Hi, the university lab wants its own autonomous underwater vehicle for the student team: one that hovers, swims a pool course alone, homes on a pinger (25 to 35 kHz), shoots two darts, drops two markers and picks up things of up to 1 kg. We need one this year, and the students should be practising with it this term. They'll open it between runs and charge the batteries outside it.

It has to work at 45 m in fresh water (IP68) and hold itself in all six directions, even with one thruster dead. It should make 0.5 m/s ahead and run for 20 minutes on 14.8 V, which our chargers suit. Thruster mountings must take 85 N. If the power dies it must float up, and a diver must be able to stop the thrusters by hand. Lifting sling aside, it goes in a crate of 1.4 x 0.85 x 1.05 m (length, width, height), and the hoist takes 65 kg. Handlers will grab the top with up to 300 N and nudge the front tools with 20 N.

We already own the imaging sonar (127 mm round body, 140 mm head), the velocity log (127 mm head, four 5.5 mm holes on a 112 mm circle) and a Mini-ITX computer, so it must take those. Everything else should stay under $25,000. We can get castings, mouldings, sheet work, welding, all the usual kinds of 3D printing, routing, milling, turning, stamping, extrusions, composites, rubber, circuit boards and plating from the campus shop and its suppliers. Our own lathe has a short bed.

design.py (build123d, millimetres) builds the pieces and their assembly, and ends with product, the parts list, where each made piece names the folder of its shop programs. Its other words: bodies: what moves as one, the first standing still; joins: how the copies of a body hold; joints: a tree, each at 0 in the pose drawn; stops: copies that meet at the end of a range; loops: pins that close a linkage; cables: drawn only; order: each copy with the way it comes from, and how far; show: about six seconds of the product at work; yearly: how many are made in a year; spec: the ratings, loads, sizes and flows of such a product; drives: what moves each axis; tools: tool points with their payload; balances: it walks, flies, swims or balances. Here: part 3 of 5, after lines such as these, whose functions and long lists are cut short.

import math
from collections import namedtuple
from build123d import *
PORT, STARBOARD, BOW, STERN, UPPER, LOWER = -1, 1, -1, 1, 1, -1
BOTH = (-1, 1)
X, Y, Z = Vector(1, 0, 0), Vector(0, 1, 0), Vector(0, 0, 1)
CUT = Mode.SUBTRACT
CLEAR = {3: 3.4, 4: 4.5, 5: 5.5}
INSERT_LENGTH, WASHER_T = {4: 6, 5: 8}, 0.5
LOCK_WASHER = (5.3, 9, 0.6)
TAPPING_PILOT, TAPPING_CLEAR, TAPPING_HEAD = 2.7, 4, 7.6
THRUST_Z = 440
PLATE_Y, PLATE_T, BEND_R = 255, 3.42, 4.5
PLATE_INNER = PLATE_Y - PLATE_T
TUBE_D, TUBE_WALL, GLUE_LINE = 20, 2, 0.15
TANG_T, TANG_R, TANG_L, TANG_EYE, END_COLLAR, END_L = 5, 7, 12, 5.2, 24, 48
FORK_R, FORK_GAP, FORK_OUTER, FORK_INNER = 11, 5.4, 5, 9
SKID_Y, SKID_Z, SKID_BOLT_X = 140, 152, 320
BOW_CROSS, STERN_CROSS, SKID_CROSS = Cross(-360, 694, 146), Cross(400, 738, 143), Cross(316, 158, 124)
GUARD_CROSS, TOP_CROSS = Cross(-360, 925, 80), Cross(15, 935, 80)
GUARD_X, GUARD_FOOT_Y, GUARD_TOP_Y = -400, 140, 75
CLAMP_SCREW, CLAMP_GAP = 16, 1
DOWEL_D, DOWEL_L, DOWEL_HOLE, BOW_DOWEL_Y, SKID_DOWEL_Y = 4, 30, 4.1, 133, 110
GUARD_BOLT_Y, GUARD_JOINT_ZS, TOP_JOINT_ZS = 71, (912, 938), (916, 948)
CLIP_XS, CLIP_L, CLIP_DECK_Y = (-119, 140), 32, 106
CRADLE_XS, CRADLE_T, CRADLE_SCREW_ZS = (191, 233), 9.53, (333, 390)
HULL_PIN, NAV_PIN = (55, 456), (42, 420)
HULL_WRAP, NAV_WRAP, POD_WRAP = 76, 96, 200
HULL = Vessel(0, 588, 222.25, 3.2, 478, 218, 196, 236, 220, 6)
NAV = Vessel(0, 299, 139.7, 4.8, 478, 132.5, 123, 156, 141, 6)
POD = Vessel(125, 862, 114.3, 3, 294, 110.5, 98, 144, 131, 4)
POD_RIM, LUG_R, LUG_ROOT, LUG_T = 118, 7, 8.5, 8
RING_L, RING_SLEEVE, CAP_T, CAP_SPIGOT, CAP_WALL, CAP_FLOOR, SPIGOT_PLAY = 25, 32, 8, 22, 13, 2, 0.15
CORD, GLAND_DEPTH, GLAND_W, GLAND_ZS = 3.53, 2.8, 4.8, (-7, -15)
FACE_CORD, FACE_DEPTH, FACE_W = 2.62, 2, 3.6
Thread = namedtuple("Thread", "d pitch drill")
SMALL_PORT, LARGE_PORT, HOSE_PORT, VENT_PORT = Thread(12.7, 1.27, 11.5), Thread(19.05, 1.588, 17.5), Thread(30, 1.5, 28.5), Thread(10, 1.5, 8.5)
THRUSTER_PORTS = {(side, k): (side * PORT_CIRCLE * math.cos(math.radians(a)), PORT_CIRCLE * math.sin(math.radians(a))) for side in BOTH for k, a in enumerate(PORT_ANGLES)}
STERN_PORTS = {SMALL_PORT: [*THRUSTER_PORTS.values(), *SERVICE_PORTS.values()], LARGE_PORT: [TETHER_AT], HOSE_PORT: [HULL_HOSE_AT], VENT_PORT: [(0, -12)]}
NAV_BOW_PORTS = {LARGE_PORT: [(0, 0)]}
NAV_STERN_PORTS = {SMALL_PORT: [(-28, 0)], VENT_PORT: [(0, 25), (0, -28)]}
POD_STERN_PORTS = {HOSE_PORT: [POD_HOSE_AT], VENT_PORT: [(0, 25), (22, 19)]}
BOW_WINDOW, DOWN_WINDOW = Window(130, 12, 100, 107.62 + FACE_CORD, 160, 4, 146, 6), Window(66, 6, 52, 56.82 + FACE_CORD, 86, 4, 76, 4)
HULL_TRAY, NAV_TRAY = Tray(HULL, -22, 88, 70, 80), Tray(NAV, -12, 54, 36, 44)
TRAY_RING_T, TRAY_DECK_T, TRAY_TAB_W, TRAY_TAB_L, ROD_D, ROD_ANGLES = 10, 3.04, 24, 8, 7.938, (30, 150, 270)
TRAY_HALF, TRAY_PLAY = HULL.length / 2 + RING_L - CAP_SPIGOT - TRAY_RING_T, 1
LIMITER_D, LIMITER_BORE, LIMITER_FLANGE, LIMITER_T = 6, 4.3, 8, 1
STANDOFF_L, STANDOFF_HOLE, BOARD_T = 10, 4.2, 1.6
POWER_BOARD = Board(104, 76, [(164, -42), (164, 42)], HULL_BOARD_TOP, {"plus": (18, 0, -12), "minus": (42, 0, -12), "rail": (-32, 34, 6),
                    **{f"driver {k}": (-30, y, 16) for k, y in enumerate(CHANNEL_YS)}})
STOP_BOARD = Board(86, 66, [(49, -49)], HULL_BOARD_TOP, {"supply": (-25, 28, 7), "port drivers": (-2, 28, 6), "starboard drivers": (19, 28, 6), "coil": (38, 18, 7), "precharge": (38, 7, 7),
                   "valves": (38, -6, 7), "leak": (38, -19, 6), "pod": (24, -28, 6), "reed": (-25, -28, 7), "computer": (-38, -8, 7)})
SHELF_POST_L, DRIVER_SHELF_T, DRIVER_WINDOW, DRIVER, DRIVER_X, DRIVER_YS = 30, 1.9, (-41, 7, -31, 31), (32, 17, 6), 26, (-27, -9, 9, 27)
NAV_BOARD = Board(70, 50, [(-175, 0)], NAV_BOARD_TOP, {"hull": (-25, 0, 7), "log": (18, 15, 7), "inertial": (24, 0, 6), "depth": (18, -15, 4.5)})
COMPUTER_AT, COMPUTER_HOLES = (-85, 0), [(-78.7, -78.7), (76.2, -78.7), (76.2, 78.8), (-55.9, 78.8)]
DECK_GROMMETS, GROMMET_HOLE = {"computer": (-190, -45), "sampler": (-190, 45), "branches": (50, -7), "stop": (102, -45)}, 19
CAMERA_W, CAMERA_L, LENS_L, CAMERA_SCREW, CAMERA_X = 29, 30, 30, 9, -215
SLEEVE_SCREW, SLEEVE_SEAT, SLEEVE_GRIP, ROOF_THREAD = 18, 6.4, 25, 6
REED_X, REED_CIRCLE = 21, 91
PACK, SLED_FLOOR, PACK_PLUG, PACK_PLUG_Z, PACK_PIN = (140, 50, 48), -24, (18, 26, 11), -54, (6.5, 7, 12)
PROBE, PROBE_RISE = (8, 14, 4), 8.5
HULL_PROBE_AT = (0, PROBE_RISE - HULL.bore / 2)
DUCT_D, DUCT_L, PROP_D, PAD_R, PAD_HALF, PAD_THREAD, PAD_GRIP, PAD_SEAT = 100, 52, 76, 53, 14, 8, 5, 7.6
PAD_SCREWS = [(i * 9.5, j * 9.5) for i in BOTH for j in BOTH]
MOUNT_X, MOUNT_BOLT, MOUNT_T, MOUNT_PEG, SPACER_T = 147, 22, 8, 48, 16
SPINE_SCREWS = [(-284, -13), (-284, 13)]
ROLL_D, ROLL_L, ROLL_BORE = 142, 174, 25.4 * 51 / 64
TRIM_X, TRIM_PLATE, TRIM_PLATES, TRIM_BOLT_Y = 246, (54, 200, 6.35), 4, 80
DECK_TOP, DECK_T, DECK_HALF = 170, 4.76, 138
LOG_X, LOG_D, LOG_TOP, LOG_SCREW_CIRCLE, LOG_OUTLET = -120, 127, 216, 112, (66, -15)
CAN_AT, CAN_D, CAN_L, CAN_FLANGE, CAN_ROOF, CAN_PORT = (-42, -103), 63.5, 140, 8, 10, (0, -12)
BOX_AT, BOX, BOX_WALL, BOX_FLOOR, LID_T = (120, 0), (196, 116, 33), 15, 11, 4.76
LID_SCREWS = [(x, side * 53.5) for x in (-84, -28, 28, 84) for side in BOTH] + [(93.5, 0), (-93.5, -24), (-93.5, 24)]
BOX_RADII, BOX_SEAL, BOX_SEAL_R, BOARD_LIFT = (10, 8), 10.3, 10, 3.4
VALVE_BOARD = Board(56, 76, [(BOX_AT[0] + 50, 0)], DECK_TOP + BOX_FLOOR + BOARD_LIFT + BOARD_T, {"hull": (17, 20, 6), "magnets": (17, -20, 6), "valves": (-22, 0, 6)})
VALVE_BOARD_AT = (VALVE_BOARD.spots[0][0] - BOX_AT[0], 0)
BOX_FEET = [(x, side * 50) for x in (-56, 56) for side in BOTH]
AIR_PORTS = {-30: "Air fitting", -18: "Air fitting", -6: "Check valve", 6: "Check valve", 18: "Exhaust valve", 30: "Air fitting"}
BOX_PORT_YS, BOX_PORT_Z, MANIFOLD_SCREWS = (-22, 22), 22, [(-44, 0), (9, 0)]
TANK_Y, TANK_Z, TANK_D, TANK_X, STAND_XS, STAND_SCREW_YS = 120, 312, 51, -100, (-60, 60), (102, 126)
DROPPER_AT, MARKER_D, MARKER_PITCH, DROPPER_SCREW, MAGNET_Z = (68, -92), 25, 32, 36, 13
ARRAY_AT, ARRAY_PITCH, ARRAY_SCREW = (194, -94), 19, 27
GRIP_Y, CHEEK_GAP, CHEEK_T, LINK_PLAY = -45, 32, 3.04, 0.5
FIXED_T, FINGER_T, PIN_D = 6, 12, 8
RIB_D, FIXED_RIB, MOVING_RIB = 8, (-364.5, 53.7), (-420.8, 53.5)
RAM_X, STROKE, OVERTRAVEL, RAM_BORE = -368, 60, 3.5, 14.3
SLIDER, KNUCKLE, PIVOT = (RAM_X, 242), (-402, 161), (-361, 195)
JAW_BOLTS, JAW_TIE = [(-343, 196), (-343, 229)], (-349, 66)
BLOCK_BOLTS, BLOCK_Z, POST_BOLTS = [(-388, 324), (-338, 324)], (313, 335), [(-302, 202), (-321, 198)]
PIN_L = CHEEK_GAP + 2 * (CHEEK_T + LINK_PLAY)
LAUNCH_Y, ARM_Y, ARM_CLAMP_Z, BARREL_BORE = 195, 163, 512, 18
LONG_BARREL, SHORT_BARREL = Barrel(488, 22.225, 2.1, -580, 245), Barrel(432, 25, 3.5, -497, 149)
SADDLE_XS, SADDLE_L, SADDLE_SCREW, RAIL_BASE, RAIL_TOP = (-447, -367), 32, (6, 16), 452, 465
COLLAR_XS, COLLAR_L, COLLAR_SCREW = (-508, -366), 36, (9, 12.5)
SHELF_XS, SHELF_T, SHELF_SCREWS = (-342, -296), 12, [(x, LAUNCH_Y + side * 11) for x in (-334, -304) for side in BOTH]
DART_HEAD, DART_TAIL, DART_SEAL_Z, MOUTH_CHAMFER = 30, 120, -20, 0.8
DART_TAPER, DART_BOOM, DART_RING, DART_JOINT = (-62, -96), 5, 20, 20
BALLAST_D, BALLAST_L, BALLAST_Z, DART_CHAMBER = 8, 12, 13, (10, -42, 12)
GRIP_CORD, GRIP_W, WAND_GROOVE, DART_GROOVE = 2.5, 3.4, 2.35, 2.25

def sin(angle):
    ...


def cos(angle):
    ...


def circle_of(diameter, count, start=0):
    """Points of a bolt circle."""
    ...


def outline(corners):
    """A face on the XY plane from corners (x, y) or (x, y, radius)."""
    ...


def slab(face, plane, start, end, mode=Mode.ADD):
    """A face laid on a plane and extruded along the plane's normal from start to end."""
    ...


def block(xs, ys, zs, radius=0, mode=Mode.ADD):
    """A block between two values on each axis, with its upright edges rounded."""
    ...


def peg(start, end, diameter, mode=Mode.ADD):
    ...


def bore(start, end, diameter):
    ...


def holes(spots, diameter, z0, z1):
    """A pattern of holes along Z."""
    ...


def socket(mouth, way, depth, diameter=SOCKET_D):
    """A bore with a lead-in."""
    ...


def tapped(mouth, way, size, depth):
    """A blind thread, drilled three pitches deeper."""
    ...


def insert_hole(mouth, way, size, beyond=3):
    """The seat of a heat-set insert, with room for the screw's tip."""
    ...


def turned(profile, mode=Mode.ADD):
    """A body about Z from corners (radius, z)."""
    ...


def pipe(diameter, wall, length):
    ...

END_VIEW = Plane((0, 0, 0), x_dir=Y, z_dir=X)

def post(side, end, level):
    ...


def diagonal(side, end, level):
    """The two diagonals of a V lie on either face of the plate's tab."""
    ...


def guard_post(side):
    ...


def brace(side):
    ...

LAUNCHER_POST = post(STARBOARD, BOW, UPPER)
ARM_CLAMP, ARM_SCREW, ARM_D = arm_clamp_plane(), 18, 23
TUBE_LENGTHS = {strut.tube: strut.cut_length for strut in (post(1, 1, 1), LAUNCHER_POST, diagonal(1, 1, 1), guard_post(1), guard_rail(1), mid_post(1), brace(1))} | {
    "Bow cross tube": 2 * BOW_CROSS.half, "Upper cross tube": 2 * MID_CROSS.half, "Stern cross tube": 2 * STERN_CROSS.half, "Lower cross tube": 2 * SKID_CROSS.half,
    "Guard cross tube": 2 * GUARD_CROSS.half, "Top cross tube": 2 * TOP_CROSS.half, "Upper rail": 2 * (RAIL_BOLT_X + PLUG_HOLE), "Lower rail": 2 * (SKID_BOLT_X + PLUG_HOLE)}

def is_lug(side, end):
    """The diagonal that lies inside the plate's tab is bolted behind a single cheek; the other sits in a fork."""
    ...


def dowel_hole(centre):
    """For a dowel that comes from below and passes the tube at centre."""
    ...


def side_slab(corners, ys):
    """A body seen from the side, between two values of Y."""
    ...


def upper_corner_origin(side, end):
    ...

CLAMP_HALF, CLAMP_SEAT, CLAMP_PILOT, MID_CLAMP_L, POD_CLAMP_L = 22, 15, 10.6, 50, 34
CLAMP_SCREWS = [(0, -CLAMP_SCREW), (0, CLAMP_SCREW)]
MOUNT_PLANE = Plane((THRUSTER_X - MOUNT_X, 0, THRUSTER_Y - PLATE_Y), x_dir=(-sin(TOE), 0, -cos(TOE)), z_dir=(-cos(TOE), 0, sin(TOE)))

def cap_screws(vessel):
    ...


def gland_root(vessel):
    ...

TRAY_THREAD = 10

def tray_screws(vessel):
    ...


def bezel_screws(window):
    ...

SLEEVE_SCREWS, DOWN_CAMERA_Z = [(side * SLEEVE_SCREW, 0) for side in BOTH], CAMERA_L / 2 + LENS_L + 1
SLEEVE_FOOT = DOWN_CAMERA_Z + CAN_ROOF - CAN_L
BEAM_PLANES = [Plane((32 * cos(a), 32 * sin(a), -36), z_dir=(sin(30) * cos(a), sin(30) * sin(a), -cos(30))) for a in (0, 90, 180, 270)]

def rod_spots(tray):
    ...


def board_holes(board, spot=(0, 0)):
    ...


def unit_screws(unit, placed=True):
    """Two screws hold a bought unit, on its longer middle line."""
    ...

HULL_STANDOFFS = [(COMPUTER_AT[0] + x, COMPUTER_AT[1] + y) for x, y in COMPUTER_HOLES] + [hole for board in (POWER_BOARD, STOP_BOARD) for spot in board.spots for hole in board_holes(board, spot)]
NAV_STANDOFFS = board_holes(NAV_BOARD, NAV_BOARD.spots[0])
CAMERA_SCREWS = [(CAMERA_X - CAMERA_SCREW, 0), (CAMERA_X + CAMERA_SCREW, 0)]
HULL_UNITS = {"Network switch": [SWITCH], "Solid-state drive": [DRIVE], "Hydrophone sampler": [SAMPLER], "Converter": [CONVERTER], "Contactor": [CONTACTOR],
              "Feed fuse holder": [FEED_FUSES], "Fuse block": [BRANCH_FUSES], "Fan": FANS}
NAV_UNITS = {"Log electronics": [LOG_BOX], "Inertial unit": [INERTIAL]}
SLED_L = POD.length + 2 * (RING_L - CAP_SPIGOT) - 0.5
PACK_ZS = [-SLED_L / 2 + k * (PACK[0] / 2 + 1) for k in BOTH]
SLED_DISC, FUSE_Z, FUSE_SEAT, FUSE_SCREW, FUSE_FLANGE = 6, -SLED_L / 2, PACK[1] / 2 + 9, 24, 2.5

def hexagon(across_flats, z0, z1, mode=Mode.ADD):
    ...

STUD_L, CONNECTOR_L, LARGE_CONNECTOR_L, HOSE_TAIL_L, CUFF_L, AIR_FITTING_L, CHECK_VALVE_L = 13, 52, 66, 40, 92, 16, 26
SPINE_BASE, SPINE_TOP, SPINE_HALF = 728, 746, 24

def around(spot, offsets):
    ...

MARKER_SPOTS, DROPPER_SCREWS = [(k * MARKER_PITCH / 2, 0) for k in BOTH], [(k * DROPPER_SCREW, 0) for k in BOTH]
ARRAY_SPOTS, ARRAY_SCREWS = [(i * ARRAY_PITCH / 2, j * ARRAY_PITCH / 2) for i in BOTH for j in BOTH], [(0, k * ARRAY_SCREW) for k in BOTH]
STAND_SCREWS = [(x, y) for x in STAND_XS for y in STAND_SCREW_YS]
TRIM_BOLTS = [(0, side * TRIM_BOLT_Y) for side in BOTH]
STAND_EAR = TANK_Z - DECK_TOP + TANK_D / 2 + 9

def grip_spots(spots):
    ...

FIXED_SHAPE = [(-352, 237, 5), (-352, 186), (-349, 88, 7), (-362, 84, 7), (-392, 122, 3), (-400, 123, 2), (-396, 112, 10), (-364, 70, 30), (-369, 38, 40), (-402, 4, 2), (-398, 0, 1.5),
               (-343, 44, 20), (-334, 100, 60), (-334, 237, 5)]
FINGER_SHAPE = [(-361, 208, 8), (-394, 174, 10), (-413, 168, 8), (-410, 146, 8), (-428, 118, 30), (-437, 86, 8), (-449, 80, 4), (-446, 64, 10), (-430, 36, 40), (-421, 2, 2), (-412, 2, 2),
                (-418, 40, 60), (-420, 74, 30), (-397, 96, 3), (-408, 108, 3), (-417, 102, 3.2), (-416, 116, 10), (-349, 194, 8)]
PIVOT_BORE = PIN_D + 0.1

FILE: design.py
def make_fixed_finger():
    with BuildPart() as part:
        extrude(outline(grip_spots(FIXED_SHAPE)), FIXED_T)
        holes(grip_spots([*JAW_BOLTS, JAW_TIE]), CLEAR[4], 0, FIXED_T)
        holes(grip_spots([FIXED_RIB]), RIB_D, 0, FIXED_T)
    return part.part


def make_moving_finger():
    with BuildPart() as part:
        extrude(outline(grip_spots(FINGER_SHAPE)), FINGER_T)
        holes(grip_spots([PIVOT, KNUCKLE]), PIVOT_BORE, 0, FINGER_T)
        holes(grip_spots([MOVING_RIB]), RIB_D, 0, FINGER_T)
    return part.part


def make_grip_rib():
    """Cut from 8.4 mm cord, and drawn as it lies squeezed, 0.05 mm over its notch. The moving finger takes two, end to end."""
    with BuildPart() as part:
        Cylinder((RIB_D + 0.05) / 2, FIXED_T, align=(Align.CENTER, Align.CENTER, Align.MIN))
    return part.part


def make_finger_pad():
    """A shoe over the moving finger's tip."""
    with BuildPart() as part:
        slab(outline(grip_spots([(-443, 56, 2), (-436, 26, 20), (-430, 0, 2), (-413, 0, 2), (-421, 30, 30), (-438, 58, 1)])), Plane.XY, -2.5, FINGER_T + 2.5)
        slab(outline(grip_spots(FINGER_SHAPE)), Plane.XY, -0.2, FINGER_T + 0.2, CUT)
        slab(outline(grip_spots([(-425, 2), (-405, 2), (-405, 30), (-425, 30)])), Plane.XY, -0.2, FINGER_T + 0.2, CUT)
    return part.part


# The pad's cable ties: height, and from where to where they reach in x
PAD_TIES = {"Upper pad tie": (46, -441, -418.3), "Lower pad tie": (12, -433.1, -413.4)}


def make_pad_tie(name):
    _, x0, x1 = PAD_TIES[name]
    half = FINGER_T / 2 + 2.5
    with BuildPart() as part:
        block((-1, x1 - x0 + 1), (-half - 1, half + 1), (-1.25, 1.25), 1)
        block((-5, 0), (-2.3, 2.3), (-2.3, 2.3), 0.5)
        block((0, x1 - x0), (-half, half), (-3, 3), mode=CUT)
    return part.part


LINK_L = math.dist(SLIDER, KNUCKLE)


def make_link():
    with BuildPart() as part:
        with BuildSketch():
            with Locations((LINK_L / 2, 0)):
                SlotCenterToCenter(LINK_L, 20)
        extrude(amount=CHEEK_T)
        holes([(0, 0), (LINK_L, 0)], CLEAR[4], 0, CHEEK_T)
    return part.part


def bush_profile(outer, inner, length):
    return [(inner / 2, 0), (outer / 2 - 0.3, 0), (outer / 2, 0.3), (outer / 2, length - 0.3), (outer / 2 - 0.3, length), (inner / 2, length)]


def bush(outer, inner, length):
    with BuildPart() as part:
        turned(bush_profile(outer, inner, length))
    return part.part


JAW_SPACER, PIVOT_BUSH, PIVOT_COLLAR = (9, CLEAR[4], CHEEK_GAP - 2 * FIXED_T), (PIN_D, CLEAR[4], CHEEK_GAP), (12, PIN_D + 0.2, (CHEEK_GAP - FINGER_T) / 2 - 0.2)
LINK_PIN, PIN_THREAD = (PIN_D, 0, PIN_L), 9


def make_jaw_spacer():
    return bush(*JAW_SPACER)


def make_pivot_bush():
    return bush(*PIVOT_BUSH)


def make_pivot_collar():
    return bush(*PIVOT_COLLAR)


def make_link_pin():
    """Clamped between the two links; it turns in the slider or the finger."""
    with BuildPart() as part:
        turned(bush_profile(*LINK_PIN))
        tapped((0, 0, 0), Z, 4, PIN_THREAD)
        tapped((0, 0, PIN_L), -Z, 4, PIN_THREAD)
    return part.part


# A 9/16 inch cylinder has a 10-32 rod and a 7/16-20 nose
ROD_THREAD, RAM_THREAD, RAM_NOSE = Thread(4.826, 0.794, 4.1), Thread(11.112, 1.27, 9.9), 10
SLIDER_W, SLIDER_D = CHEEK_GAP - 1, 20


def make_slider():
    """A round crosshead between the cheeks; the cylinder's rod screws into its side."""
    with BuildPart() as part:
        turned(bush_profile(SLIDER_D, PIVOT_BORE, SLIDER_W))
        bore((0, 0, SLIDER_W / 2), (0, SLIDER_D, SLIDER_W / 2), ROD_THREAD.d)
    return part.part


BLOCK_XS, RAM_L = (-396, -330), 104
VALVE_SCREW, VALVE_THREAD = (9, -4.5), 8


def make_ram_block():
    """Spaces the cheeks and takes the cylinder's nose; the origin lies on its top, on the cylinder's axis."""
    height = BLOCK_Z[1] - BLOCK_Z[0]
    with BuildPart() as part:
        block([x - RAM_X for x in BLOCK_XS], (-CHEEK_GAP / 2, CHEEK_GAP / 2), (-height, 0), 3)
        holes([(0, 0)], RAM_THREAD.d, -height, 0)
        for x, z in BLOCK_BOLTS:
            bore((x - RAM_X, -CHEEK_GAP, z - BLOCK_Z[1]), (x - RAM_X, CHEEK_GAP, z - BLOCK_Z[1]), CLEAR[4])
        for side in BOTH:
            tapped((BLOCK_XS[0] - RAM_X, side * VALVE_SCREW[0], VALVE_SCREW[1]), X, 3, VALVE_THREAD)
    return part.part


def make_ram():
    """The barrel of a bought air cylinder, with a port at each end."""
    with BuildPart() as part:
        turned([(2.45, -RAM_NOSE), (RAM_THREAD.d / 2, -RAM_NOSE), (RAM_THREAD.d / 2, 0), (8.5, 0), (8.5, 18), (7.85, 20), (7.85, RAM_L - 14), (8.5, RAM_L - 12), (8.5, RAM_L, 1), (0, RAM_L),
                (0, 88), (RAM_BORE / 2, 88), (RAM_BORE / 2, 16 - OVERTRAVEL), (2.45, 16 - OVERTRAVEL)])
        for z in (10, RAM_L - 6):
            peg((0, 7.3, z), (0, 18, z), 8)
    return part.part


ROD_TIP = SLIDER[1] + PIVOT_BORE / 2 + 0.6 - BLOCK_Z[1]


def make_ram_rod():
    with BuildPart() as part:
        turned([(0, ROD_TIP), (ROD_THREAD.d / 2, ROD_TIP), (ROD_THREAD.d / 2, 16), (RAM_BORE / 2 - 0.05, 16), (RAM_BORE / 2 - 0.05, 88 - STROKE), (0, 88 - STROKE)])
    return part.part


def make_flow_valve():
    """A bought flow control, which sets the speed at which the finger opens; X = 0 is its back."""
    with BuildPart() as part:
        side_slab([(0, -55), (0, 15, 2), (-14, 15, 2), (-20, -48, 4), (-12, -55, 2)], (-15, 15))
        peg((-8, 0, 15), (-8, 0, 20), 10)
        peg((-8, 9, 15), (-8, 9, 18), 6)
        y, z = VALVE_SCREW
        for side in BOTH:
            bore((0, side * y, z), (-25, side * y, z), CLEAR[3])
            bore((-6, side * y, z), (-25, side * y, z), 6.4)
    return part.part


def make_gripper_post():
    """Bonded on the lower bow cross tube, with a head between the cheeks; the origin is on the tube."""
    with BuildPart() as part:
        with Locations((SKID_CROSS.x, 0, -SKID_CROSS.z)):
            side_slab([(-332, 142, 15), (-300, 142, 15), (-300, 186, 3), (-288, 190, 10), (-288, 216, 14), (-330, 210, 10)], (-CHEEK_GAP / 2, CHEEK_GAP / 2))
            for x, z in POST_BOLTS:
                bore((x, -CHEEK_GAP, z), (x, CHEEK_GAP, z), CLEAR[4])
        socket((0, CHEEK_GAP / 2, 0), -Y, CHEEK_GAP)
        dowel_hole((0, 0, 0))
    return part.part


# ---------------------------------------------------------------- Launcher

def arm_clamp_half(way):
    """Half of the egg-shaped clamp, on the side way of the post; a dowel through the post keeps the launcher's aim."""
    egg = Solid.revolve(Plane.XZ * outline([(0, -32), (16, -32, 3), (30, -8, 44), (16, 38, 5), (0, 38)]), 360, Axis.Z)
    with Locations(ARM_CLAMP):
        add(egg)
        block((way * CLAMP_GAP / 2, -way * 40), (-40, 40), (-40, 40), mode=CUT)
        holes([(0, 0)], TUBE_D, -40, 40)
        bore((0, 0, 0), (way * (DOWEL_L / 2 + 0.5), 0, 0), DOWEL_HOLE)

def make_launcher_arm():
    """A cranked arm from the post to a shelf under the launcher rail."""
    corners = [Vector(-354, ARM_Y, 443), Vector(-300, ARM_Y, 443), Vector(-300, ARM_Y, 498), ARM_CLAMP.origin + ARM_CLAMP.x_dir * 20 - ARM_CLAMP.z_dir * 6]
    with BuildPart() as part:
        with Locations(-ARM_CLAMP.origin):
            arm_clamp_half(1)
            for start, end in zip(corners, corners[1:]):
                peg(start, end, ARM_D)
            with Locations(*corners[:3]):
                Sphere(ARM_D / 2 + 0.5)
            block(SHELF_XS, (ARM_Y, LAUNCH_Y + 19), (RAIL_BASE - SHELF_T, RAIL_BASE), 3)
            holes(SHELF_SCREWS, CLEAR[5], RAIL_BASE - SHELF_T, RAIL_BASE)
            with Locations(ARM_CLAMP):
                for side in BOTH:
                    bore((0, side * ARM_SCREW, 0), (CLAMP_PILOT, side * ARM_SCREW, 0), TAPPING_PILOT)
    return part.part


def make_arm_cap():
    with BuildPart() as part:
        with Locations(-ARM_CLAMP.origin):
            arm_clamp_half(-1)
            with Locations(ARM_CLAMP):
                for side in BOTH:
                    bore((0, side * ARM_SCREW, 0), (-40, side * ARM_SCREW, 0), TAPPING_CLEAR)
                    bore((-CLAMP_SEAT, side * ARM_SCREW, 0), (-40, side * ARM_SCREW, 0), TAPPING_HEAD)
    return part.part


COLLAR_SCREWS = [(x + way * COLLAR_SCREW[0], side * COLLAR_SCREW[1]) for x, way in zip(COLLAR_XS, (1, -1)) for side in BOTH]
SADDLE_SCREWS = [(SADDLE_SCREW[0], side * SADDLE_SCREW[1]) for side in BOTH]


def make_launcher_rail():
    """Carries one barrel in two saddles and one in two collars beneath; Y = 0 is the barrels' plane."""
    with BuildPart() as part:
        with Locations((-SADDLE_XS[0], 0, -RAIL_BASE)):
            block((-515, SADDLE_XS[1]), (-20, 20), (RAIL_BASE, RAIL_TOP), 5)
            block((SADDLE_XS[1], SHELF_XS[1]), (-19, 19), (RAIL_BASE, RAIL_TOP + 3), 4)
            for x in SADDLE_XS:
                block((x - SADDLE_L / 2, x + SADDLE_L / 2), (-21, 21), (RAIL_BASE, LONG_BARREL.z - CLAMP_GAP / 2), 3)
                holes(around((x, 0), SADDLE_SCREWS), TAPPING_PILOT, LONG_BARREL.z - 13, LONG_BARREL.z)
            bore((-500, 0, LONG_BARREL.z), (-320, 0, LONG_BARREL.z), LONG_BARREL.d)
            holes(COLLAR_SCREWS, TAPPING_CLEAR, RAIL_BASE, RAIL_TOP)
            holes(COLLAR_SCREWS, TAPPING_HEAD, RAIL_TOP, LONG_BARREL.z)
            for x, y in SHELF_SCREWS:
                insert_hole((x, y - LAUNCH_Y, RAIL_BASE), Z, 5)
    return part.part


def make_saddle_cap():
    with BuildPart() as part:
        slab(outline([(-21, CLAMP_GAP / 2), (21, CLAMP_GAP / 2), (21, 21, 6), (-21, 21, 6)]), END_VIEW, -SADDLE_L / 2, SADDLE_L / 2)
        bore((-SADDLE_L, 0, 0), (SADDLE_L, 0, 0), LONG_BARREL.d)
        holes(SADDLE_SCREWS, TAPPING_CLEAR, 0, 21)
        holes(SADDLE_SCREWS, TAPPING_HEAD, 16, 21)
    return part.part


def make_barrel_collar():
    top = RAIL_BASE - SHORT_BARREL.z
    with BuildPart() as part:
        slab(outline([(-19, -19, 18.9), (19, -19, 18.9), (19, top, 2), (-19, top, 2)]), END_VIEW, -COLLAR_L / 2, COLLAR_L / 2)
        socket((COLLAR_L / 2, 0, 0), -X, COLLAR_L, SHORT_BARREL.d + 2 * GLUE_LINE)
        holes([(COLLAR_SCREW[0], side * COLLAR_SCREW[1]) for side in BOTH], TAPPING_PILOT, top - 10.5, top)
    return part.part


def barrel_tube(barrel):
    """Its mouth has a lead-in for the dart's O-ring."""
    with BuildPart() as part:
        add(pipe(barrel.d, barrel.wall, barrel.length))
        chamfer(part.faces().sort_by(Axis.Z)[-1].inner_wires()[0].edges(), MOUTH_CHAMFER)
    return part.part


def make_long_barrel():
    return barrel_tube(LONG_BARREL)


def make_short_barrel():
    return barrel_tube(SHORT_BARREL)


def make_muzzle():
    """Guards the dart's head; Z runs forward from the barrel's mouth."""
    inner = LONG_BARREL.d / 2 + GLUE_LINE
    with BuildPart() as part:
        turned([(inner, -25), (14.5, -25, 1), (14.5, 24, 2), (inner, 24)])
        block((-20, 20), (-20, -3), (8, 30), mode=CUT)
    return part.part


BREECH_T = 5
BREECH_PROFILE = [(0, BREECH_T), (10.5, BREECH_T), (11, BREECH_T - 0.5), (11, 0), (BARREL_BORE / 2 - GLUE_LINE, 0), (BARREL_BORE / 2 - GLUE_LINE, -9), (BARREL_BORE / 2 - 1, -10), (0, -10)]


def make_breech():
    with BuildPart() as part:
        turned(BREECH_PROFILE)
        holes([(0, 0)], 5, -10, BREECH_T)
    return part.part


DART_R, DART_GROOVE_R = BARREL_BORE / 2 - 0.3, BARREL_BORE / 2 - DART_GROOVE
DART_PROFILE = [(0, DART_HEAD), (6, DART_HEAD, 5), (10.8, 14, 26), (10.8, 0), (DART_R, 0),
                *[(radius, DART_SEAL_Z + way * GRIP_W / 2) for radius, way in ((DART_R, 1), (DART_GROOVE_R, 1), (DART_GROOVE_R, -1), (DART_R, -1))],
                (DART_R, DART_TAPER[0], 60), (DART_BOOM / 2, DART_TAPER[1], 20), (DART_BOOM / 2, -DART_TAIL), (0, -DART_TAIL)]


def make_dart():
    """Z runs forward from the shoulder that seats on the barrel's mouth. An air chamber carries the ballast, so that the dart is as dense as water,
    and a ring on four fins keeps the centre of pressure a diameter behind the centre of gravity. It is sealed with lacquer."""
    with BuildPart() as part:
        turned([(DART_R - 1.2, -DART_TAIL), (DART_R - 0.2, -DART_TAIL), (DART_R - 0.2, DART_RING - DART_TAIL), (DART_R - 1.2, DART_RING - DART_TAIL)])
        with PolarLocations(0, 2, angular_range=180):
            block((0.7 - DART_R, DART_R - 0.7), (-0.5, 0.5), (1 - DART_TAIL, DART_RING - DART_TAIL - 1))
        turned(DART_PROFILE)
        holes([(0, 0)], 2 * BARREL_BORE, DART_JOINT, DART_HEAD)
        holes([(0, 0)], BALLAST_D + 0.1, BALLAST_Z, DART_JOINT)
        holes([(0, 0)], BALLAST_D - 3, 0, BALLAST_Z)
        holes([(0, 0)], *DART_CHAMBER)
    return part.part


def make_dart_nose():
    """Glued on over the ballast, which dowels it to the dart."""
    with BuildPart() as part:
        turned(DART_PROFILE)
        holes([(0, 0)], 2 * BARREL_BORE, -DART_TAIL, DART_JOINT)
        holes([(0, 0)], BALLAST_D + 0.1, DART_JOINT, BALLAST_Z + BALLAST_L + 0.3)
    return part.part


# ---------------------------------------------------------------- Standard fasteners

def make_cap_screw(size, length):
    head = {3: 5.5, 4: 7, 5: 8.5}[size] / 2
    with BuildPart() as part:
        turned([(0, -length), (size / 2, -length), (size / 2, 0), (head, 0), (head, size * 0.9), (head - size / 12, size), (0, size)])
        hexagon(size - 1 if size > 3 else 2.5, size * 0.45, size, CUT)
    return part.part


def make_button_screw(size, length):
    head, height = 0.95 * size, 0.55 * size
    with BuildPart() as part:
        turned([(0, -length), (size / 2, -length), (size / 2, 0), (head, 0), (head, 0.15 * height), (0.72 * head, 0.7 * height), (0.42 * head, height), (0, height)])
        hexagon({3: 2, 4: 2.5, 5: 3}[size], height * 0.3, height, CUT)
    return part.part


def make_tapping_screw(size, length):
    with BuildPart() as part:
        turned([(0, -length), (0.35, -length), (size / 2, 2.8 - length), (size / 2, 0), (3.3, 0), (3.3, 1.5), (2.2, 2.9), (0, 2.9)])
    return part.part


def make_lock_nut(size):
    flats, body, height = {4: (7, 3.2, 5), 5: (8, 4.7, 6.2)}[size]
    with BuildPart() as part:
        hexagon(flats, 0, body)
        peg((0, 0, body), (0, 0, height), flats - 0.6)
        holes([(0, 0)], size, 0, height)
    return part.part


def make_insert(size):
    with BuildPart() as part:
        turned([(size / 2, 0), (size / 2 + 0.5, 0), (size / 2 + 0.5, -INSERT_LENGTH[size]), (size / 2, -INSERT_LENGTH[size])])
    return part.part


def make_dowel(diameter, length):
    with BuildPart() as part:
        Cylinder(diameter / 2, length, align=(Align.CENTER, Align.CENTER, Align.MIN))
        chamfer(part.edges().filter_by(GeomType.CIRCLE), diameter / 10)
    return part.part


def make_washer():
    return pipe(7, 1.9, WASHER_T)


def make_lock_washer():
    """As it lies when drawn flat."""
    inner, outer, thickness = LOCK_WASHER
    return pipe(outer, (outer - inner) / 2, thickness)


def make_limiter(length):
    """A knurled sleeve, pressed in up to its flange; Z = 0 is the flange's underside."""
    inner, outer, flange = LIMITER_BORE / 2, LIMITER_D / 2, LIMITER_FLANGE / 2
    with BuildPart() as part:
        turned([(inner, -length), (outer - 0.4, -length), (outer, 1 - length), (outer, 0), (flange, 0), (flange, LIMITER_T), (inner, LIMITER_T)])
    return part.part


def make_standoff():
    return pipe(STANDOFF_HOLE, 0.6, STANDOFF_L)


# ---------------------------------------------------------------- Where each copy stands, in the order of assembly

places, joins, bodies, fasteners, o_rings = {}, [], {"frame": []}, {}, {}
SCREW_KINDS = {"Cap screw": "ISO4762 M", "Button screw": "ISO7380 M", "Tapping screw": "TAPPING "}


def xyz(point):
    return [round(v, 4) + 0.0 for v in Vector(point)]


def at(origin, z=Z, x=None):
    return Plane(origin, x_dir=x or (X if abs(Vector(z).normalized().X) < 0.5 else None), z_dir=z)


def on(plane, x=0, y=0, z=0):
    """The same plane, moved to a point of its own."""
    return Plane(plane.from_local_coords((x, y, z)), x_dir=plane.x_dir, z_dir=plane.z_dir)


def facing(plane):
    """The same plane, turned over about its X."""
    return Plane(plane.origin, x_dir=plane.x_dir, z_dir=-plane.z_dir)


def spun(plane, angle):
    return Plane(plane.origin, x_dir=plane.x_dir * cos(angle) + plane.y_dir * sin(angle), z_dir=plane.z_dir)


def join(first, second, how):
    joins.append([first, second, how])


class Bench(list):
    """The steps that build one unit."""

    def step(self, names, way, travel, **more):
        if not self or "in_place" in more:
            self.append({"put": names, **more})
        elif isinstance(way, list):
            self.append({"put": names, "path": [xyz(move) for move in way], **more})
        else:
            self.append({"put": names, "from": xyz(way), "travel": travel, **more})

    def copy(self, piece, plane, body=None):
        places.setdefault(piece, []).append(plane.location)
        name = f"{piece}-{len(places[piece])}"
        if body:
            bodies.setdefault(body, []).append(name)
        return name

    def put(self, piece, plane, way=None, travel=60, body=None, **fixed):
        """One copy, which comes along its own Z unless another way is given; fixed names its joins, such as glue=other."""
        name = self.copy(piece, plane, body)
        self.step([name], way or plane.z_dir, travel)
        for how, other in fixed.items():
            join(name, other, how)
        return name

    def put_all(self, piece, planes, way=None, travel=40, body=None, **fixed):
        names = [self.copy(piece, plane, body) for plane in planes]
        self.step(names, way or planes[0].z_dir, travel)
        for how, other in fixed.items():
            for name in names:
                join(name, other, how)
        return names

    def wrap(self, piece, plane, how, join_kind, *held, body=None):
        """A band, cord or tie that is closed round what it holds."""
        name = self.copy(piece, plane, body)
        self.step([name], None, 0, in_place=how)
        for other in held:
            join(name, other, join_kind)
        return name

    def mount(self, title, unit, way, travel=100, **more):
        first = not self
        self.append({"group": title, "steps": unit})
        if first:
            self.append({"put": ["@" + title]})
        else:
            self.step(["@" + title], way, travel, **more)

    def screws(self, kind, size, length, planes, body=None, way=None):
        piece = f"{kind} {'M' * (kind != 'Tapping screw')}{size}x{length}"
        fasteners[piece] = f"{SCREW_KINDS[kind]}{size}x{length}"
        return self.put_all(piece, planes, way, length + 2, body)

    def nuts(self, size, planes, way=None):
        fasteners[f"Lock nut M{size}"] = f"ISO10511 M{size}"
        return self.put_all(f"Lock nut M{size}", planes, way, 12)

    def inserts(self, size, planes, host):
        fasteners[f"Insert M{size}"] = f"INSERT M{size}x{INSERT_LENGTH[size]}"
        return self.put_all(f"Insert M{size}", planes, travel=INSERT_LENGTH[size] + 2, press=host)

    def dowels(self, cross_x, cross_z, ys, tube):
        """Pushed up through a cross tube and what is bonded on it."""
        fasteners["Dowel"] = f"ISO2338 {DOWEL_D}x{DOWEL_L}"
        return self.put_all("Dowel", [at((cross_x, y, cross_z - DOWEL_L / 2)) for y in ys], -Z, DOWEL_L + 5, glue=tube)

    def bolt(self, size, length, plane, grip, nut_way=None):
        self.screws("Button screw", size, length, [plane])
        self.nuts(size, [facing(on(plane, z=-grip))], nut_way)

    def o_ring(self, piece, inner, cord, plane, way=None, body=None):
        o_rings[piece] = (round(inner, 2), cord)
        return self.put(piece, plane, way, 40, body)


def pattern(plane, spots, z=0):
    return [on(plane, x, y, z) for x, y in spots]


def title(*words):
    """A name for a unit, from its side, end and level."""
    return " ".join(words)


SIDE, END, LEVEL = {PORT: "port", STARBOARD: "starboard"}, {BOW: "bow", STERN: "stern"}, {UPPER: "upper", LOWER: "lower"}


# Struts and forks

def built_strut(strut):
    """Bonded on a flat jig, whose two pins pass the eyes and set their distance while the tangs lie on its face."""
    bench = Bench()
    tube = bench.put(strut.tube, at(strut.start, strut.way, ARM_CLAMP.y_dir if strut == LAUNCHER_POST else None))
    for pin in (strut.foot_pin, strut.head_pin):
        bench.put("Tube end", Plane(pin.origin, x_dir=pin.z_dir.cross(pin.x_dir), z_dir=pin.x_dir), -pin.x_dir, 30, glue=tube)
    return bench


def fork_insert(bench, pin, host):
    bench.inserts(5, [facing(on(pin, z=-FORK_GAP / 2 - FORK_INNER))], host)


def fork_screw(bench, pin):
    bench.screws("Button screw", 5, 20, [on(pin, z=FORK_GAP / 2 + FORK_OUTER)])


def cross_plane(cross, x=None):
    return at((x or cross.x, -cross.half, cross.z), Y)


def built_rail(piece, y, z):
    """A waxed pin through each bolt hole lines the plug up while its glue sets."""
    bench, half = Bench(), TUBE_LENGTHS[piece] / 2
    tube = bench.put(piece, at((-half, y, z), X, Y))
    for end in BOTH:
        bench.put("Rail plug", at((end * half, y, z), X * -end, Y), X * end, 40, glue=tube)
    return bench, tube


def close_arch(bench, name, tube, joints, struts, bonded=True):
    """Sets a joint on each end of a cross tube, and pins a strut into each."""
    for side in BOTH:
        unit, copy = joints[side]
        bench.mount(title(name, SIDE[side], "joint"), unit, Y * side, 40)
        if bonded:
            join(copy, tube, "glue")
    for side in BOTH:
        bench.mount(title(name, SIDE[side], "post"), built_strut(struts[side]), -struts[side].way, 40)
        fork_screw(bench, struts[side].head_pin)


def upper_arch(end):
    bench, cross, joints = Bench(), BOW_CROSS if end == BOW else STERN_CROSS, {}
    tube = bench.put("Bow cross tube" if end == BOW else "Stern cross tube", cross_plane(cross))
    if end == BOW:
        bracket = bench.put("Sonar bracket", at((cross.x, 0, cross.z)), -Y, 200, glue=tube)
        bench.inserts(5, [at((x, y, SPINE_BASE)) for x, y in SPINE_SCREWS], bracket)
    else:
        bench.put("Stern float", at((cross.x, -ROLL_L / 2, cross.z), Y), -Y, 280, glue=tube)
        for side in BOTH:
            bench.put("Tapped plug", at((cross.x, side * cross.half, cross.z), Y * -side), Y * side, 40, glue=tube)
    for side in BOTH:
        unit, origin = Bench(), upper_corner_origin(side, end)
        corner = unit.put(f"{SIDE[side].capitalize()} {END[end]} corner", at(origin))
        for pin in [post(side, end, UPPER).head_pin, (guard_post if end == BOW else brace)(side).foot_pin] + [diagonal(side, end, UPPER).head_pin] * (not is_lug(side, end)):
            fork_insert(unit, pin, corner)
        unit.inserts(5, [at(origin - Z * (TUBE_D / 2 + 1))], corner)
        joints[side] = unit, corner
    close_arch(bench, title("upper", END[end]), tube, joints, {side: post(side, end, UPPER) for side in BOTH}, end == BOW)
    if end == BOW:
        bench.dowels(cross.x, cross.z, (-BOW_DOWEL_Y, 0, BOW_DOWEL_Y), tube)
    for side in BOTH if end == STERN else ():
        bench.screws("Button screw", 5, 16, [at((cross.x, side * 150, cross.z), Y * side)])
    return bench


LOWER_CORNERS = {(PORT, BOW): "Left lower corner", (STARBOARD, STERN): "Left lower corner", (PORT, STERN): "Right lower corner", (STARBOARD, BOW): "Orange lower corner"}


def lower_arch(end):
    bench, joints = Bench(), {}
    tube = bench.put("Lower cross tube", cross_plane(SKID_CROSS, end * SKID_CROSS.x))
    if end == BOW:
        bench.put("Gripper post", at((-SKID_CROSS.x, GRIP_Y, SKID_CROSS.z)), -Y, 110, glue=tube)
    for side in BOTH:
        unit, origin = Bench(), Vector(end * SKID_BOLT_X, side * SKID_Y, SKID_Z)
        corner = unit.put(LOWER_CORNERS[side, end], at(origin, Z, X * -end))
        for pin in [post(side, end, LOWER).head_pin] + [diagonal(side, end, LOWER).head_pin] * (not is_lug(side, end)):
            fork_insert(unit, pin, corner)
        unit.inserts(5, [at(origin + Z * (TUBE_D / 2 + 1), -Z)], corner)
        joints[side] = unit, corner
    close_arch(bench, title("lower", END[end]), tube, joints, {side: post(side, end, LOWER) for side in BOTH})
    bench.dowels(end * SKID_CROSS.x, SKID_CROSS.z, [-SKID_DOWEL_Y, SKID_DOWEL_Y] + [GRIP_Y] * (end == BOW), tube)
    return bench


def guard_arch(name, piece, cross, strut, other_pins):
    bench, joints = Bench(), {}
    tube = bench.put("Guard cross tube" if cross is GUARD_CROSS else "Top cross tube", cross_plane(cross))
    for side in BOTH:
        unit = Bench()
        joint = unit.put(f"{SIDE[side].capitalize()} {piece}", at((cross.x, side * GUARD_TOP_Y, cross.z)))
        for pin in [strut(side).head_pin, *other_pins(side)]:
            fork_insert(unit, pin, joint)
        joints[side] = unit, joint
    close_arch(bench, name, tube, joints, {side: strut(side) for side in BOTH})
    for side in BOTH:
        if cross is GUARD_CROSS:
            bench.bolt(5, 35, at((cross.x, side * GUARD_BOLT_Y, GUARD_JOINT_ZS[1])), GUARD_JOINT_ZS[1] - GUARD_JOINT_ZS[0])
        else:
            bench.screws("Tapping screw", 3.5, 32, [at((cross.x, side * GUARD_BOLT_Y, TOP_JOINT_ZS[1]))])
    return bench


def fit_diagonals(bench, side, level):
    """The outer diagonal is pushed into its fork and swung down on the tab; the inner one is laid on from inboard."""
    outer, inner = diagonal(side, -side, level), diagonal(side, side, level)
    along = (outer.head - outer.foot - X * (outer.head.X - outer.foot.X)).normalized()
    swing = math.copysign(6, outer.normal.cross(-outer.way).dot(along))
    bench.mount(title(LEVEL[level], SIDE[side], "outer diagonal"), built_strut(outer), [-outer.way.rotate(Axis((0, 0, 0), outer.normal), swing) * 25, outer.normal * 200],
                turn={"at": xyz(outer.head), "axis": xyz(outer.normal), "angle": swing})
    fork_screw(bench, outer.head_pin)
    bench.mount(title(LEVEL[level], SIDE[side], "inner diagonal"), built_strut(inner), [inner.normal * -14, X * (-side * 6), along * 330])
    bench.bolt(5, 20, on(inner.head_pin, z=FORK_GAP / 2 + FORK_OUTER), FORK_GAP / 2 + FORK_OUTER + TANG_T / 2, [inner.normal * -14, X * (-side * 50), along * 200])
    bench.bolt(5, 20, on(outer.foot_pin, z=TANG_T / 2), PLATE_T + 2 * TANG_T)


def built_cradle(end):
    bench, liners = Bench(), {HULL: [], NAV: []}
    for k, x in enumerate(sorted(end * x for x in CRADLE_XS)):
        cradle = bench.put("Cradle", at((x - CRADLE_T / 2, 0, THRUST_Z), X, Y), travel=20)
        if k == 0:
            bench.put_all("Band pin", [at((x + CRADLE_T / 2, side * y, z), X, Y) for y, z in (HULL_PIN, NAV_PIN) for side in BOTH], travel=12)
        bench.put("Hull liner", spun(at((x, 0, HULL.z), X, Y), 270 - HULL_WRAP / 2), Z, 40, glue=cradle)
        bench.put("Nav liner", spun(at((x, 0, NAV.z), X, Y), 90 - NAV_WRAP / 2), -Z, 50, glue=cradle)
    return bench


# Pressure vessels

def seat(vessel, end):
    """The face on which a vessel's cap seats."""
    return at((vessel.x + end * (vessel.length / 2 + RING_L), 0, vessel.z), X * end, Y * end)


# What the M10 ports hold, in their order
VENT_PIECES = {HULL: ["Relief valve"], NAV: ["Vent plug", "Depth sensor"], POD: ["Relief valve", "Main switch"]}


def built_cap(word, vessel, end, ports=None):
    bench, plane = Bench(), seat(vessel, end)
    bench.put(f"{word} {END[end]} cap", plane)
    for z in GLAND_ZS:
        bench.o_ring(f"{word} O-ring", gland_root(vessel), CORD, on(plane, z=z), -plane.z_dir)
    for thread, spots in (ports or {}).items():
        for k, (spot, face) in enumerate(zip(spots, pattern(plane, spots, CAP_T))):
            if thread == LARGE_PORT:
                bench.step([bench.copy("Large connector", face), bench.copy("Locking sleeve", face)], plane.z_dir, 30)
            elif thread == VENT_PORT:
                bench.put(VENT_PIECES[vessel][k], face, travel=30)
            else:
                bench.put("Power socket" if thread == HOSE_PORT else "Thruster connector" if spot in THRUSTER_PORTS.values() else "Connector", face, travel=30)
    return bench


def built_hose_end(vessel, spot):
    bench, face = Bench(), on(seat(vessel, STERN), *spot, CAP_T)
    tail = bench.put("Power plug", face)
    cuff = bench.put("Hose cuff", on(face, z=HOSE_TAIL_L), travel=100, press=tail)
    bench.put("Hose clip", on(face, z=HOSE_TAIL_L + CUFF_L - 15), travel=20, clamp=cuff)
    return bench


def built_vessel(word, vessel, caps):
    bench = Bench()
    tube = bench.put(f"{word} tube", at((vessel.x - vessel.length / 2, 0, vessel.z), X, Y))
    for end in BOTH:
        bench.put(f"{word} ring", seat(vessel, end), travel=30, glue=tube)
    for end in BOTH:
        bench.mount(title(word.lower(), END[end], "cap"), caps[end], X * end, vessel.length + 70)
        bench.screws("Cap screw", 5, 25 if vessel is POD else 20, pattern(seat(vessel, end), cap_screws(vessel), CAP_T))
        for plane in pattern(seat(vessel, end), cap_screws(vessel), -LUG_T) if vessel is POD else ():
            bench.nuts(5, [facing(plane)], [X * (-11 * end), Vector(0, plane.origin.Y, plane.origin.Z - vessel.z) / 2])
    return bench, tube


HULL_PROBE = seat(HULL, STERN).from_local_coords((*HULL_PROBE_AT, -CAP_SPIGOT - TRAY_RING_T))
POD_PROBE = seat(POD, STERN).from_local_coords((0, PROBE_RISE - POD.bore / 2, -CAP_SPIGOT - SLED_DISC))


def deck_plane(tray):
    return at((0, 0, tray.vessel.z + tray.top))


def fit_drivers(bench, board):
    """The controllers are set on their shelf with heat-conducting glue."""
    top = on(board, z=SHELF_POST_L + DRIVER_SHELF_T)
    bench.put_all("Shelf post", pattern(board, board_holes(POWER_BOARD)), travel=10)
    shelf = bench.put("Driver shelf", on(board, z=SHELF_POST_L))
    bench.screws("Button screw", 3, 8, pattern(top, board_holes(POWER_BOARD)))
    bench.put_all("Speed controller", pattern(top, [(DRIVER_X, y) for y in DRIVER_YS]), glue=shelf)


def built_tray(word, tray, standoffs, units, boards):
    bench, deck = Bench(), deck_plane(tray)
    under = on(deck, z=-TRAY_DECK_T)
    sheet = bench.put(f"{word} deck", deck)
    fasteners["Standoff"] = f"STANDOFF M3x{STANDOFF_L}"
    bench.put_all("Standoff", pattern(under, standoffs), -Z, 14, press=sheet)
    for piece, copies in units.items():
        for unit in copies:
            bench.put(piece, on(deck, unit.x, unit.y) if unit.level == UPPER else facing(on(under, unit.x, unit.y)))
            bench.screws("Button screw", 3, 8, [facing(on(under, x, y)) if unit.level == UPPER else on(deck, x, y) for x, y in unit_screws(unit)])
    if tray is HULL_TRAY:
        bench.put_all("Deck grommet", pattern(under, DECK_GROMMETS.values()), travel=10)
    for piece, board in boards.items():
        for spot in board.spots:
            bench.put(piece, on(under, *spot, STANDOFF_L))
    if tray is HULL_TRAY:
        bench.put("Computer", on(under, *COMPUTER_AT, STANDOFF_L))
        bench.put("Camera riser", on(deck, CAMERA_X))
        bench.put("Camera", at((CAMERA_X, 0, HULL.z), -X, -Y), Z)
        bench.screws("Button screw", 3, 16, [facing(plane) for plane in pattern(under, CAMERA_SCREWS)])
    posts = [hole for spot in POWER_BOARD.spots for hole in board_holes(POWER_BOARD, spot)]
    bench.screws("Button screw", 3, 8, pattern(under, [spot for spot in standoffs if spot not in posts], STANDOFF_L + BOARD_T))
    for spot in POWER_BOARD.spots if tray is HULL_TRAY else ():
        fit_drivers(bench, at((*spot, POWER_BOARD.top)))
    for end in (STERN, BOW):
        ring = on(seat(tray.vessel, end), z=-CAP_SPIGOT - TRAY_RING_T)
        unit = Bench()
        disc = unit.put(f"{word} tray ring", ring)
        unit.put_all("Tray ring sleeve", pattern(ring, rod_spots(tray), TRAY_RING_T), travel=TRAY_RING_T + 2, press=disc)
        if end == STERN:
            unit.put_all("Tray ring sleeve", [facing(spot) for spot in pattern(ring, tray_screws(tray.vessel))], travel=TRAY_RING_T + 2, press=disc)
        bench.mount(title(word.lower(), END[end], "tray ring"), unit, ring.z_dir, 30)
        if end == STERN and tray is HULL_TRAY:
            bench.put("Leak probe", at(HULL_PROBE, -X, Y), travel=10)
            bench.screws("Tapping screw", 3.5, 13, [on(at(HULL_PROBE, -X, Y), z=PROBE[2])])
        if end == STERN:
            rods = bench.put_all("Tie rod", pattern(ring, rod_spots(tray), -2 * TRAY_HALF), -X, 500)
        if end == STERN and tray is HULL_TRAY:
            spot = spun(on(ring, *rod_spots(tray)[1], REED_X - TRAY_HALF), ROD_ANGLES[1])
            clip = bench.put("Reed clip", spot, -X, 260, glue=rods[1])
            bench.put("Reed switch", on(spot, REED_CIRCLE - tray.rod_circle), travel=30, glue=clip)
        bench.screws("Cap screw", 4, 20, pattern(ring, rod_spots(tray), TRAY_RING_T + LIMITER_T))
    return bench


def hang_tray(cap, name, vessel, end, tray, thickness=TRAY_RING_T):
    cap.mount(name, tray, X * -end, 30)
    cap.screws("Cap screw", 4, thickness + TRAY_THREAD, [facing(plane) for plane in pattern(seat(vessel, end), tray_screws(vessel), -CAP_SPIGOT - thickness - LIMITER_T)])


def built_hull():
    stern, bow, face = built_cap("Hull", HULL, STERN, STERN_PORTS), built_cap("Hull", HULL, BOW), on(seat(HULL, BOW), z=CAP_T)
    hang_tray(stern, "hull tray", HULL, STERN, built_tray("Hull", HULL_TRAY, HULL_STANDOFFS, HULL_UNITS, {"Power board": POWER_BOARD, "Stop board": STOP_BOARD}))
    bow.o_ring("Bow window O-ring", BOW_WINDOW.seal - FACE_CORD, FACE_CORD, on(face, z=FACE_CORD / 2 - FACE_DEPTH))
    bow.put("Bow window", face)
    bow.put("Bow bezel", face)
    bow.screws("Cap screw", 4, 25, pattern(face, bezel_screws(BOW_WINDOW), BOW_WINDOW.t + BOW_WINDOW.lip))
    return built_vessel("Hull", HULL, {BOW: bow, STERN: stern})


def built_nav():
    bow, stern = built_cap("Nav", NAV, BOW, NAV_BOW_PORTS), built_cap("Nav", NAV, STERN, NAV_STERN_PORTS)
    hang_tray(stern, "navigation tray", NAV, STERN, built_tray("Nav", NAV_TRAY, NAV_STANDOFFS, NAV_UNITS, {"Nav board": NAV_BOARD}))
    bench, tube = built_vessel("Nav", NAV, {BOW: bow, STERN: stern})
    face = at((LOG_X, 0, LOG_TOP))
    bench.put("Log saddle", face, -Z, glue=tube)
    bench.step([bench.copy("Velocity log", face), *[bench.copy("Log transducer", Plane(face.origin + beam.origin, z_dir=beam.z_dir)) for beam in BEAM_PLANES]], -Z, 60)
    bench.screws("Cap screw", 5, 20, [facing(plane) for plane in pattern(face, circle_of(LOG_SCREW_CIRCLE, 4, 45), -8)])
    return bench, tube


def built_pod():
    stern, sled, plane = built_cap("Pod", POD, STERN, POD_STERN_PORTS), Bench(), on(seat(POD, STERN), z=-CAP_SPIGOT)
    tray = sled.put("Pack sled", plane)
    sled.put_all("Sled sleeve", [facing(spot) for spot in pattern(plane, tray_screws(POD), -SLED_DISC)], travel=SLED_DISC + 2, press=tray)
    for side in BOTH:
        fuse = at(plane.from_local_coords((side * FUSE_SEAT, 0, FUSE_Z)), Y * side)
        sled.put("Fuse", fuse)
        sled.screws("Tapping screw", 3.5, 9.5, pattern(fuse, [(-FUSE_SCREW, 0), (FUSE_SCREW, 0)], FUSE_FLANGE))
    sled.put("Leak probe", at(POD_PROBE, -X, Y), travel=10, glue=tray)
    for z in PACK_ZS:
        pack = sled.put("Battery pack", on(plane, 0, SLED_FLOOR, z), Z, 90)
        sled.wrap("Pack strap", on(plane, z=z + math.copysign(6, z + SLED_L / 2)), "wound", "tie", pack, tray)
        sled.put("Pack plug", at(plane.from_local_coords((0, SLED_FLOOR + PACK[2], z + PACK_PLUG_Z))), travel=30, press=pack)
    hang_tray(stern, "pack sled", POD, STERN, sled, SLED_DISC)
    return built_vessel("Pod", POD, {BOW: built_cap("Pod", POD, BOW), STERN: stern})


# Thrusters

propellers = {}


def built_thruster(name, plane, hand):
    bench = Bench()
    duct, rotor = bench.copy("Thruster", plane), bench.copy("Right propeller" if hand > 0 else "Left propeller", plane, name)
    bench.step([duct, rotor], None, 0)
    propellers[name] = plane, duct, rotor
    return bench


def pad_screws(bench, plane):
    """Their threads get a locker that suits polycarbonate."""
    fasteners["Washer M3"] = "ISO7089 M3"
    seats = [at(plane.from_local_coords((PAD_R + PAD_GRIP, *spot)), plane.x_dir, plane.y_dir) for spot in PAD_SCREWS]
    bench.put_all("Washer M3", seats, travel=25)
    bench.screws("Button screw", 3, 12, [on(spot, z=WASHER_T) for spot in seats])


def fit_thrusters(bench, side, end):
    where = title(SIDE[side], END[end])
    inside = Plane((end * MOUNT_X, side * PLATE_INNER, THRUST_Z), x_dir=X, z_dir=Y * -side)
    upright = Plane(inside.origin + inside.z_dir * (SPACER_T + PAD_R), x_dir=Y * side, z_dir=Z)
    unit = built_thruster(where + " upright propeller", upright, side * end)
    spacer = unit.put("Thruster spacer", inside, Y * side, 20)
    pad_screws(unit, upright)
    unit.inserts(5, [facing(plane) for plane in pattern(inside, [(0, -MOUNT_BOLT), (0, MOUNT_BOLT)])], spacer)
    bench.mount(where + " upright thruster", unit, Z, 420)
    outside = Plane((end * MOUNT_X, side * PLATE_Y, THRUST_Z), x_dir=X * end, z_dir=Y * side)
    level = Plane(outside.location * MOUNT_PLANE.location)
    unit = built_thruster(where + " level propeller", level, side * end)
    unit.put("Stern thruster mount" if end == STERN else "Bow thruster mount", outside, level.x_dir, 30)
    pad_screws(unit, level)
    bench.mount(where + " level thruster", unit, Y * side, 40)
    bench.screws("Button screw", 5, 20, pattern(outside, [(0, -MOUNT_BOLT), (0, MOUNT_BOLT)], MOUNT_T))

# Belly deck

def built_valve_box():
    bench, plane = Bench(), at((*BOX_AT, DECK_TOP))
    floor = on(plane, z=BOX_FLOOR)
    bench.put("Valve box", plane)
    bench.put_all("Air fitting", [at(plane.from_local_coords((BOX_WALL - BOX[0] / 2, y, BOX_PORT_Z)), X, Y) for y in AIR_PORTS], travel=10)
    bench.put("Valve manifold", floor)
    bench.screws("Cap screw", 3, 10, pattern(floor, MANIFOLD_SCREWS, 5))
    posts = board_holes(VALVE_BOARD, VALVE_BOARD_AT)
    bench.put_all("Board spacer", pattern(floor, posts))
    bench.put("Valve board", on(floor, *VALVE_BOARD_AT, BOARD_LIFT))
    bench.screws("Cap screw", 3, 10, pattern(floor, posts, BOARD_LIFT + BOARD_T))
    for y, piece in AIR_PORTS.items():
        bench.put(piece, at(plane.from_local_coords((-BOX[0] / 2, y, BOX_PORT_Z)), -X, Y), travel=10)
    bench.put_all("Connector", [at(plane.from_local_coords((BOX[0] / 2, y, BOX_PORT_Z)), X, Y) for y in BOX_PORT_YS], travel=20)
    bench.put("Relief valve", at(plane.from_local_coords((0, BOX[1] / 2, BOX_PORT_Z)), Y), travel=20)
    bench.put("Lid O-ring", on(plane, z=BOX[2] + FACE_CORD / 2 - FACE_DEPTH))
    bench.put("Valve lid", on(plane, z=BOX[2]))
    bench.screws("Button screw", 4, 12, pattern(plane, LID_SCREWS, BOX[2] + LID_T))
    return bench


CAN_PLANE = at((*CAN_AT, DECK_TOP + DOWN_WINDOW.t + DOWN_WINDOW.lip))


def built_camera_can():
    bench, inner, lens = Bench(), Bench(), facing(on(CAN_PLANE, z=DOWN_CAMERA_Z))
    inner.put("Camera sleeve", lens)
    inner.put("Camera", lens, -Z)
    inner.screws("Cap screw", 3, 10, [at(lens.from_local_coords((0, -CAMERA_W / 2 - 5, z)), -lens.y_dir) for z in (-CAMERA_SCREW, CAMERA_SCREW)])
    bench.put("Camera can", CAN_PLANE)
    bench.put("Connector", on(CAN_PLANE, *CAN_PORT, CAN_L), travel=20)
    bench.mount("down camera", inner, -Z, 70)
    bench.screws("Cap screw", 3, 30, pattern(lens, SLEEVE_SCREWS, SLEEVE_FOOT + SLEEVE_GRIP))
    bench.o_ring("Face O-ring", DOWN_WINDOW.seal - FACE_CORD, FACE_CORD, on(CAN_PLANE, z=FACE_DEPTH - FACE_CORD / 2), -Z)
    return bench


def close_clamp(bench, piece, plane, top, rail):
    cap = bench.put(piece, plane, -Z, 20, clamp=rail)
    bench.screws("Tapping screw", 3.5, 25, [facing(spot) for spot in pattern(plane, CLAMP_SCREWS, -CLAMP_SEAT)])
    join(top, rail, "clamp")


def clamp_plane(x, side, y, z):
    return at((x, side * y, z), Z, X * -side)


MARKER_CENTRES = [Vector(x, y, DECK_TOP + MAGNET_Z - MARKER_D / 2) for x, y in around(DROPPER_AT, MARKER_SPOTS)]


def built_belly():
    bench, deck = Bench(), at((0, 0, DECK_TOP))
    below = lambda spots: [facing(plane) for plane in pattern(deck, spots, -DECK_T)]
    bench.put("Belly deck", deck)
    bench.mount("valve box", built_valve_box(), Z)
    bench.screws("Button screw", 4, 12, below(around(BOX_AT, BOX_FEET)))
    bench.put("Down bezel", facing(CAN_PLANE), Z)
    bench.put("Down window", facing(CAN_PLANE), Z)
    bench.mount("camera can", built_camera_can(), Z)
    bench.screws("Button screw", 4, 25, below(around(CAN_AT, bezel_screws(DOWN_WINDOW))))
    dropper = bench.put("Dropper", on(deck, *DROPPER_AT))
    bench.put_all("Release magnet", pattern(deck, around(DROPPER_AT, MARKER_SPOTS), MAGNET_Z), glue=dropper)
    array = bench.put("Array block", on(deck, *ARRAY_AT))
    bench.put_all("Hydrophone", pattern(deck, around(ARRAY_AT, ARRAY_SPOTS)), travel=50, glue=array)
    stands = bench.put_all("Tank stand", pattern(deck, [(x, TANK_Y) for x in STAND_XS]))
    bench.screws("Tapping screw", 3.5, 13, below(around(DROPPER_AT, DROPPER_SCREWS) + around(ARRAY_AT, ARRAY_SCREWS) + STAND_SCREWS))
    stack = DECK_T + TRIM_PLATES * TRIM_PLATE[2]
    for k in range(TRIM_PLATES):
        bench.put("Trim plate", on(deck, TRIM_X, 0, -DECK_T - (k + 1) * TRIM_PLATE[2]), -Z, 20)
    for x, y in around((TRIM_X, 0), TRIM_BOLTS):
        bench.screws("Cap screw", 5, 40, [facing(on(deck, x, y, -stack))])
        bench.nuts(5, [on(deck, x, y)])
    tank = bench.put("Air tank", at((TANK_X, TANK_Y, TANK_Z), X, Y), travel=200)
    for x, stand in zip(STAND_XS, stands):
        bench.bolt(4, 25, at((x, TANK_Y + 9, DECK_TOP + STAND_EAR), Y), 18)
        join(stand, tank, "clamp")
    for side in BOTH:
        tops = {}
        for x in CLIP_XS:
            unit = Bench()
            tops[x] = unit.put("Deck clip", clamp_plane(x, side, SKID_Y, SKID_Z))
            unit.inserts(4, [at((x, side * CLIP_DECK_Y, DECK_TOP), -Z)], tops[x])
            bench.mount(title(SIDE[side], END[x // abs(x)], "deck clip"), unit, Z, 40)
            bench.screws("Button screw", 4, 12, below([(x, side * CLIP_DECK_Y)]))
        unit, rail = built_rail("Lower rail", side * SKID_Y, SKID_Z)
        bench.mount(title(SIDE[side], "lower rail"), unit, -Z, 40)
        for x in CLIP_XS:
            close_clamp(bench, "Deck clip cap", clamp_plane(x, side, SKID_Y, SKID_Z), tops[x], rail)
    return bench
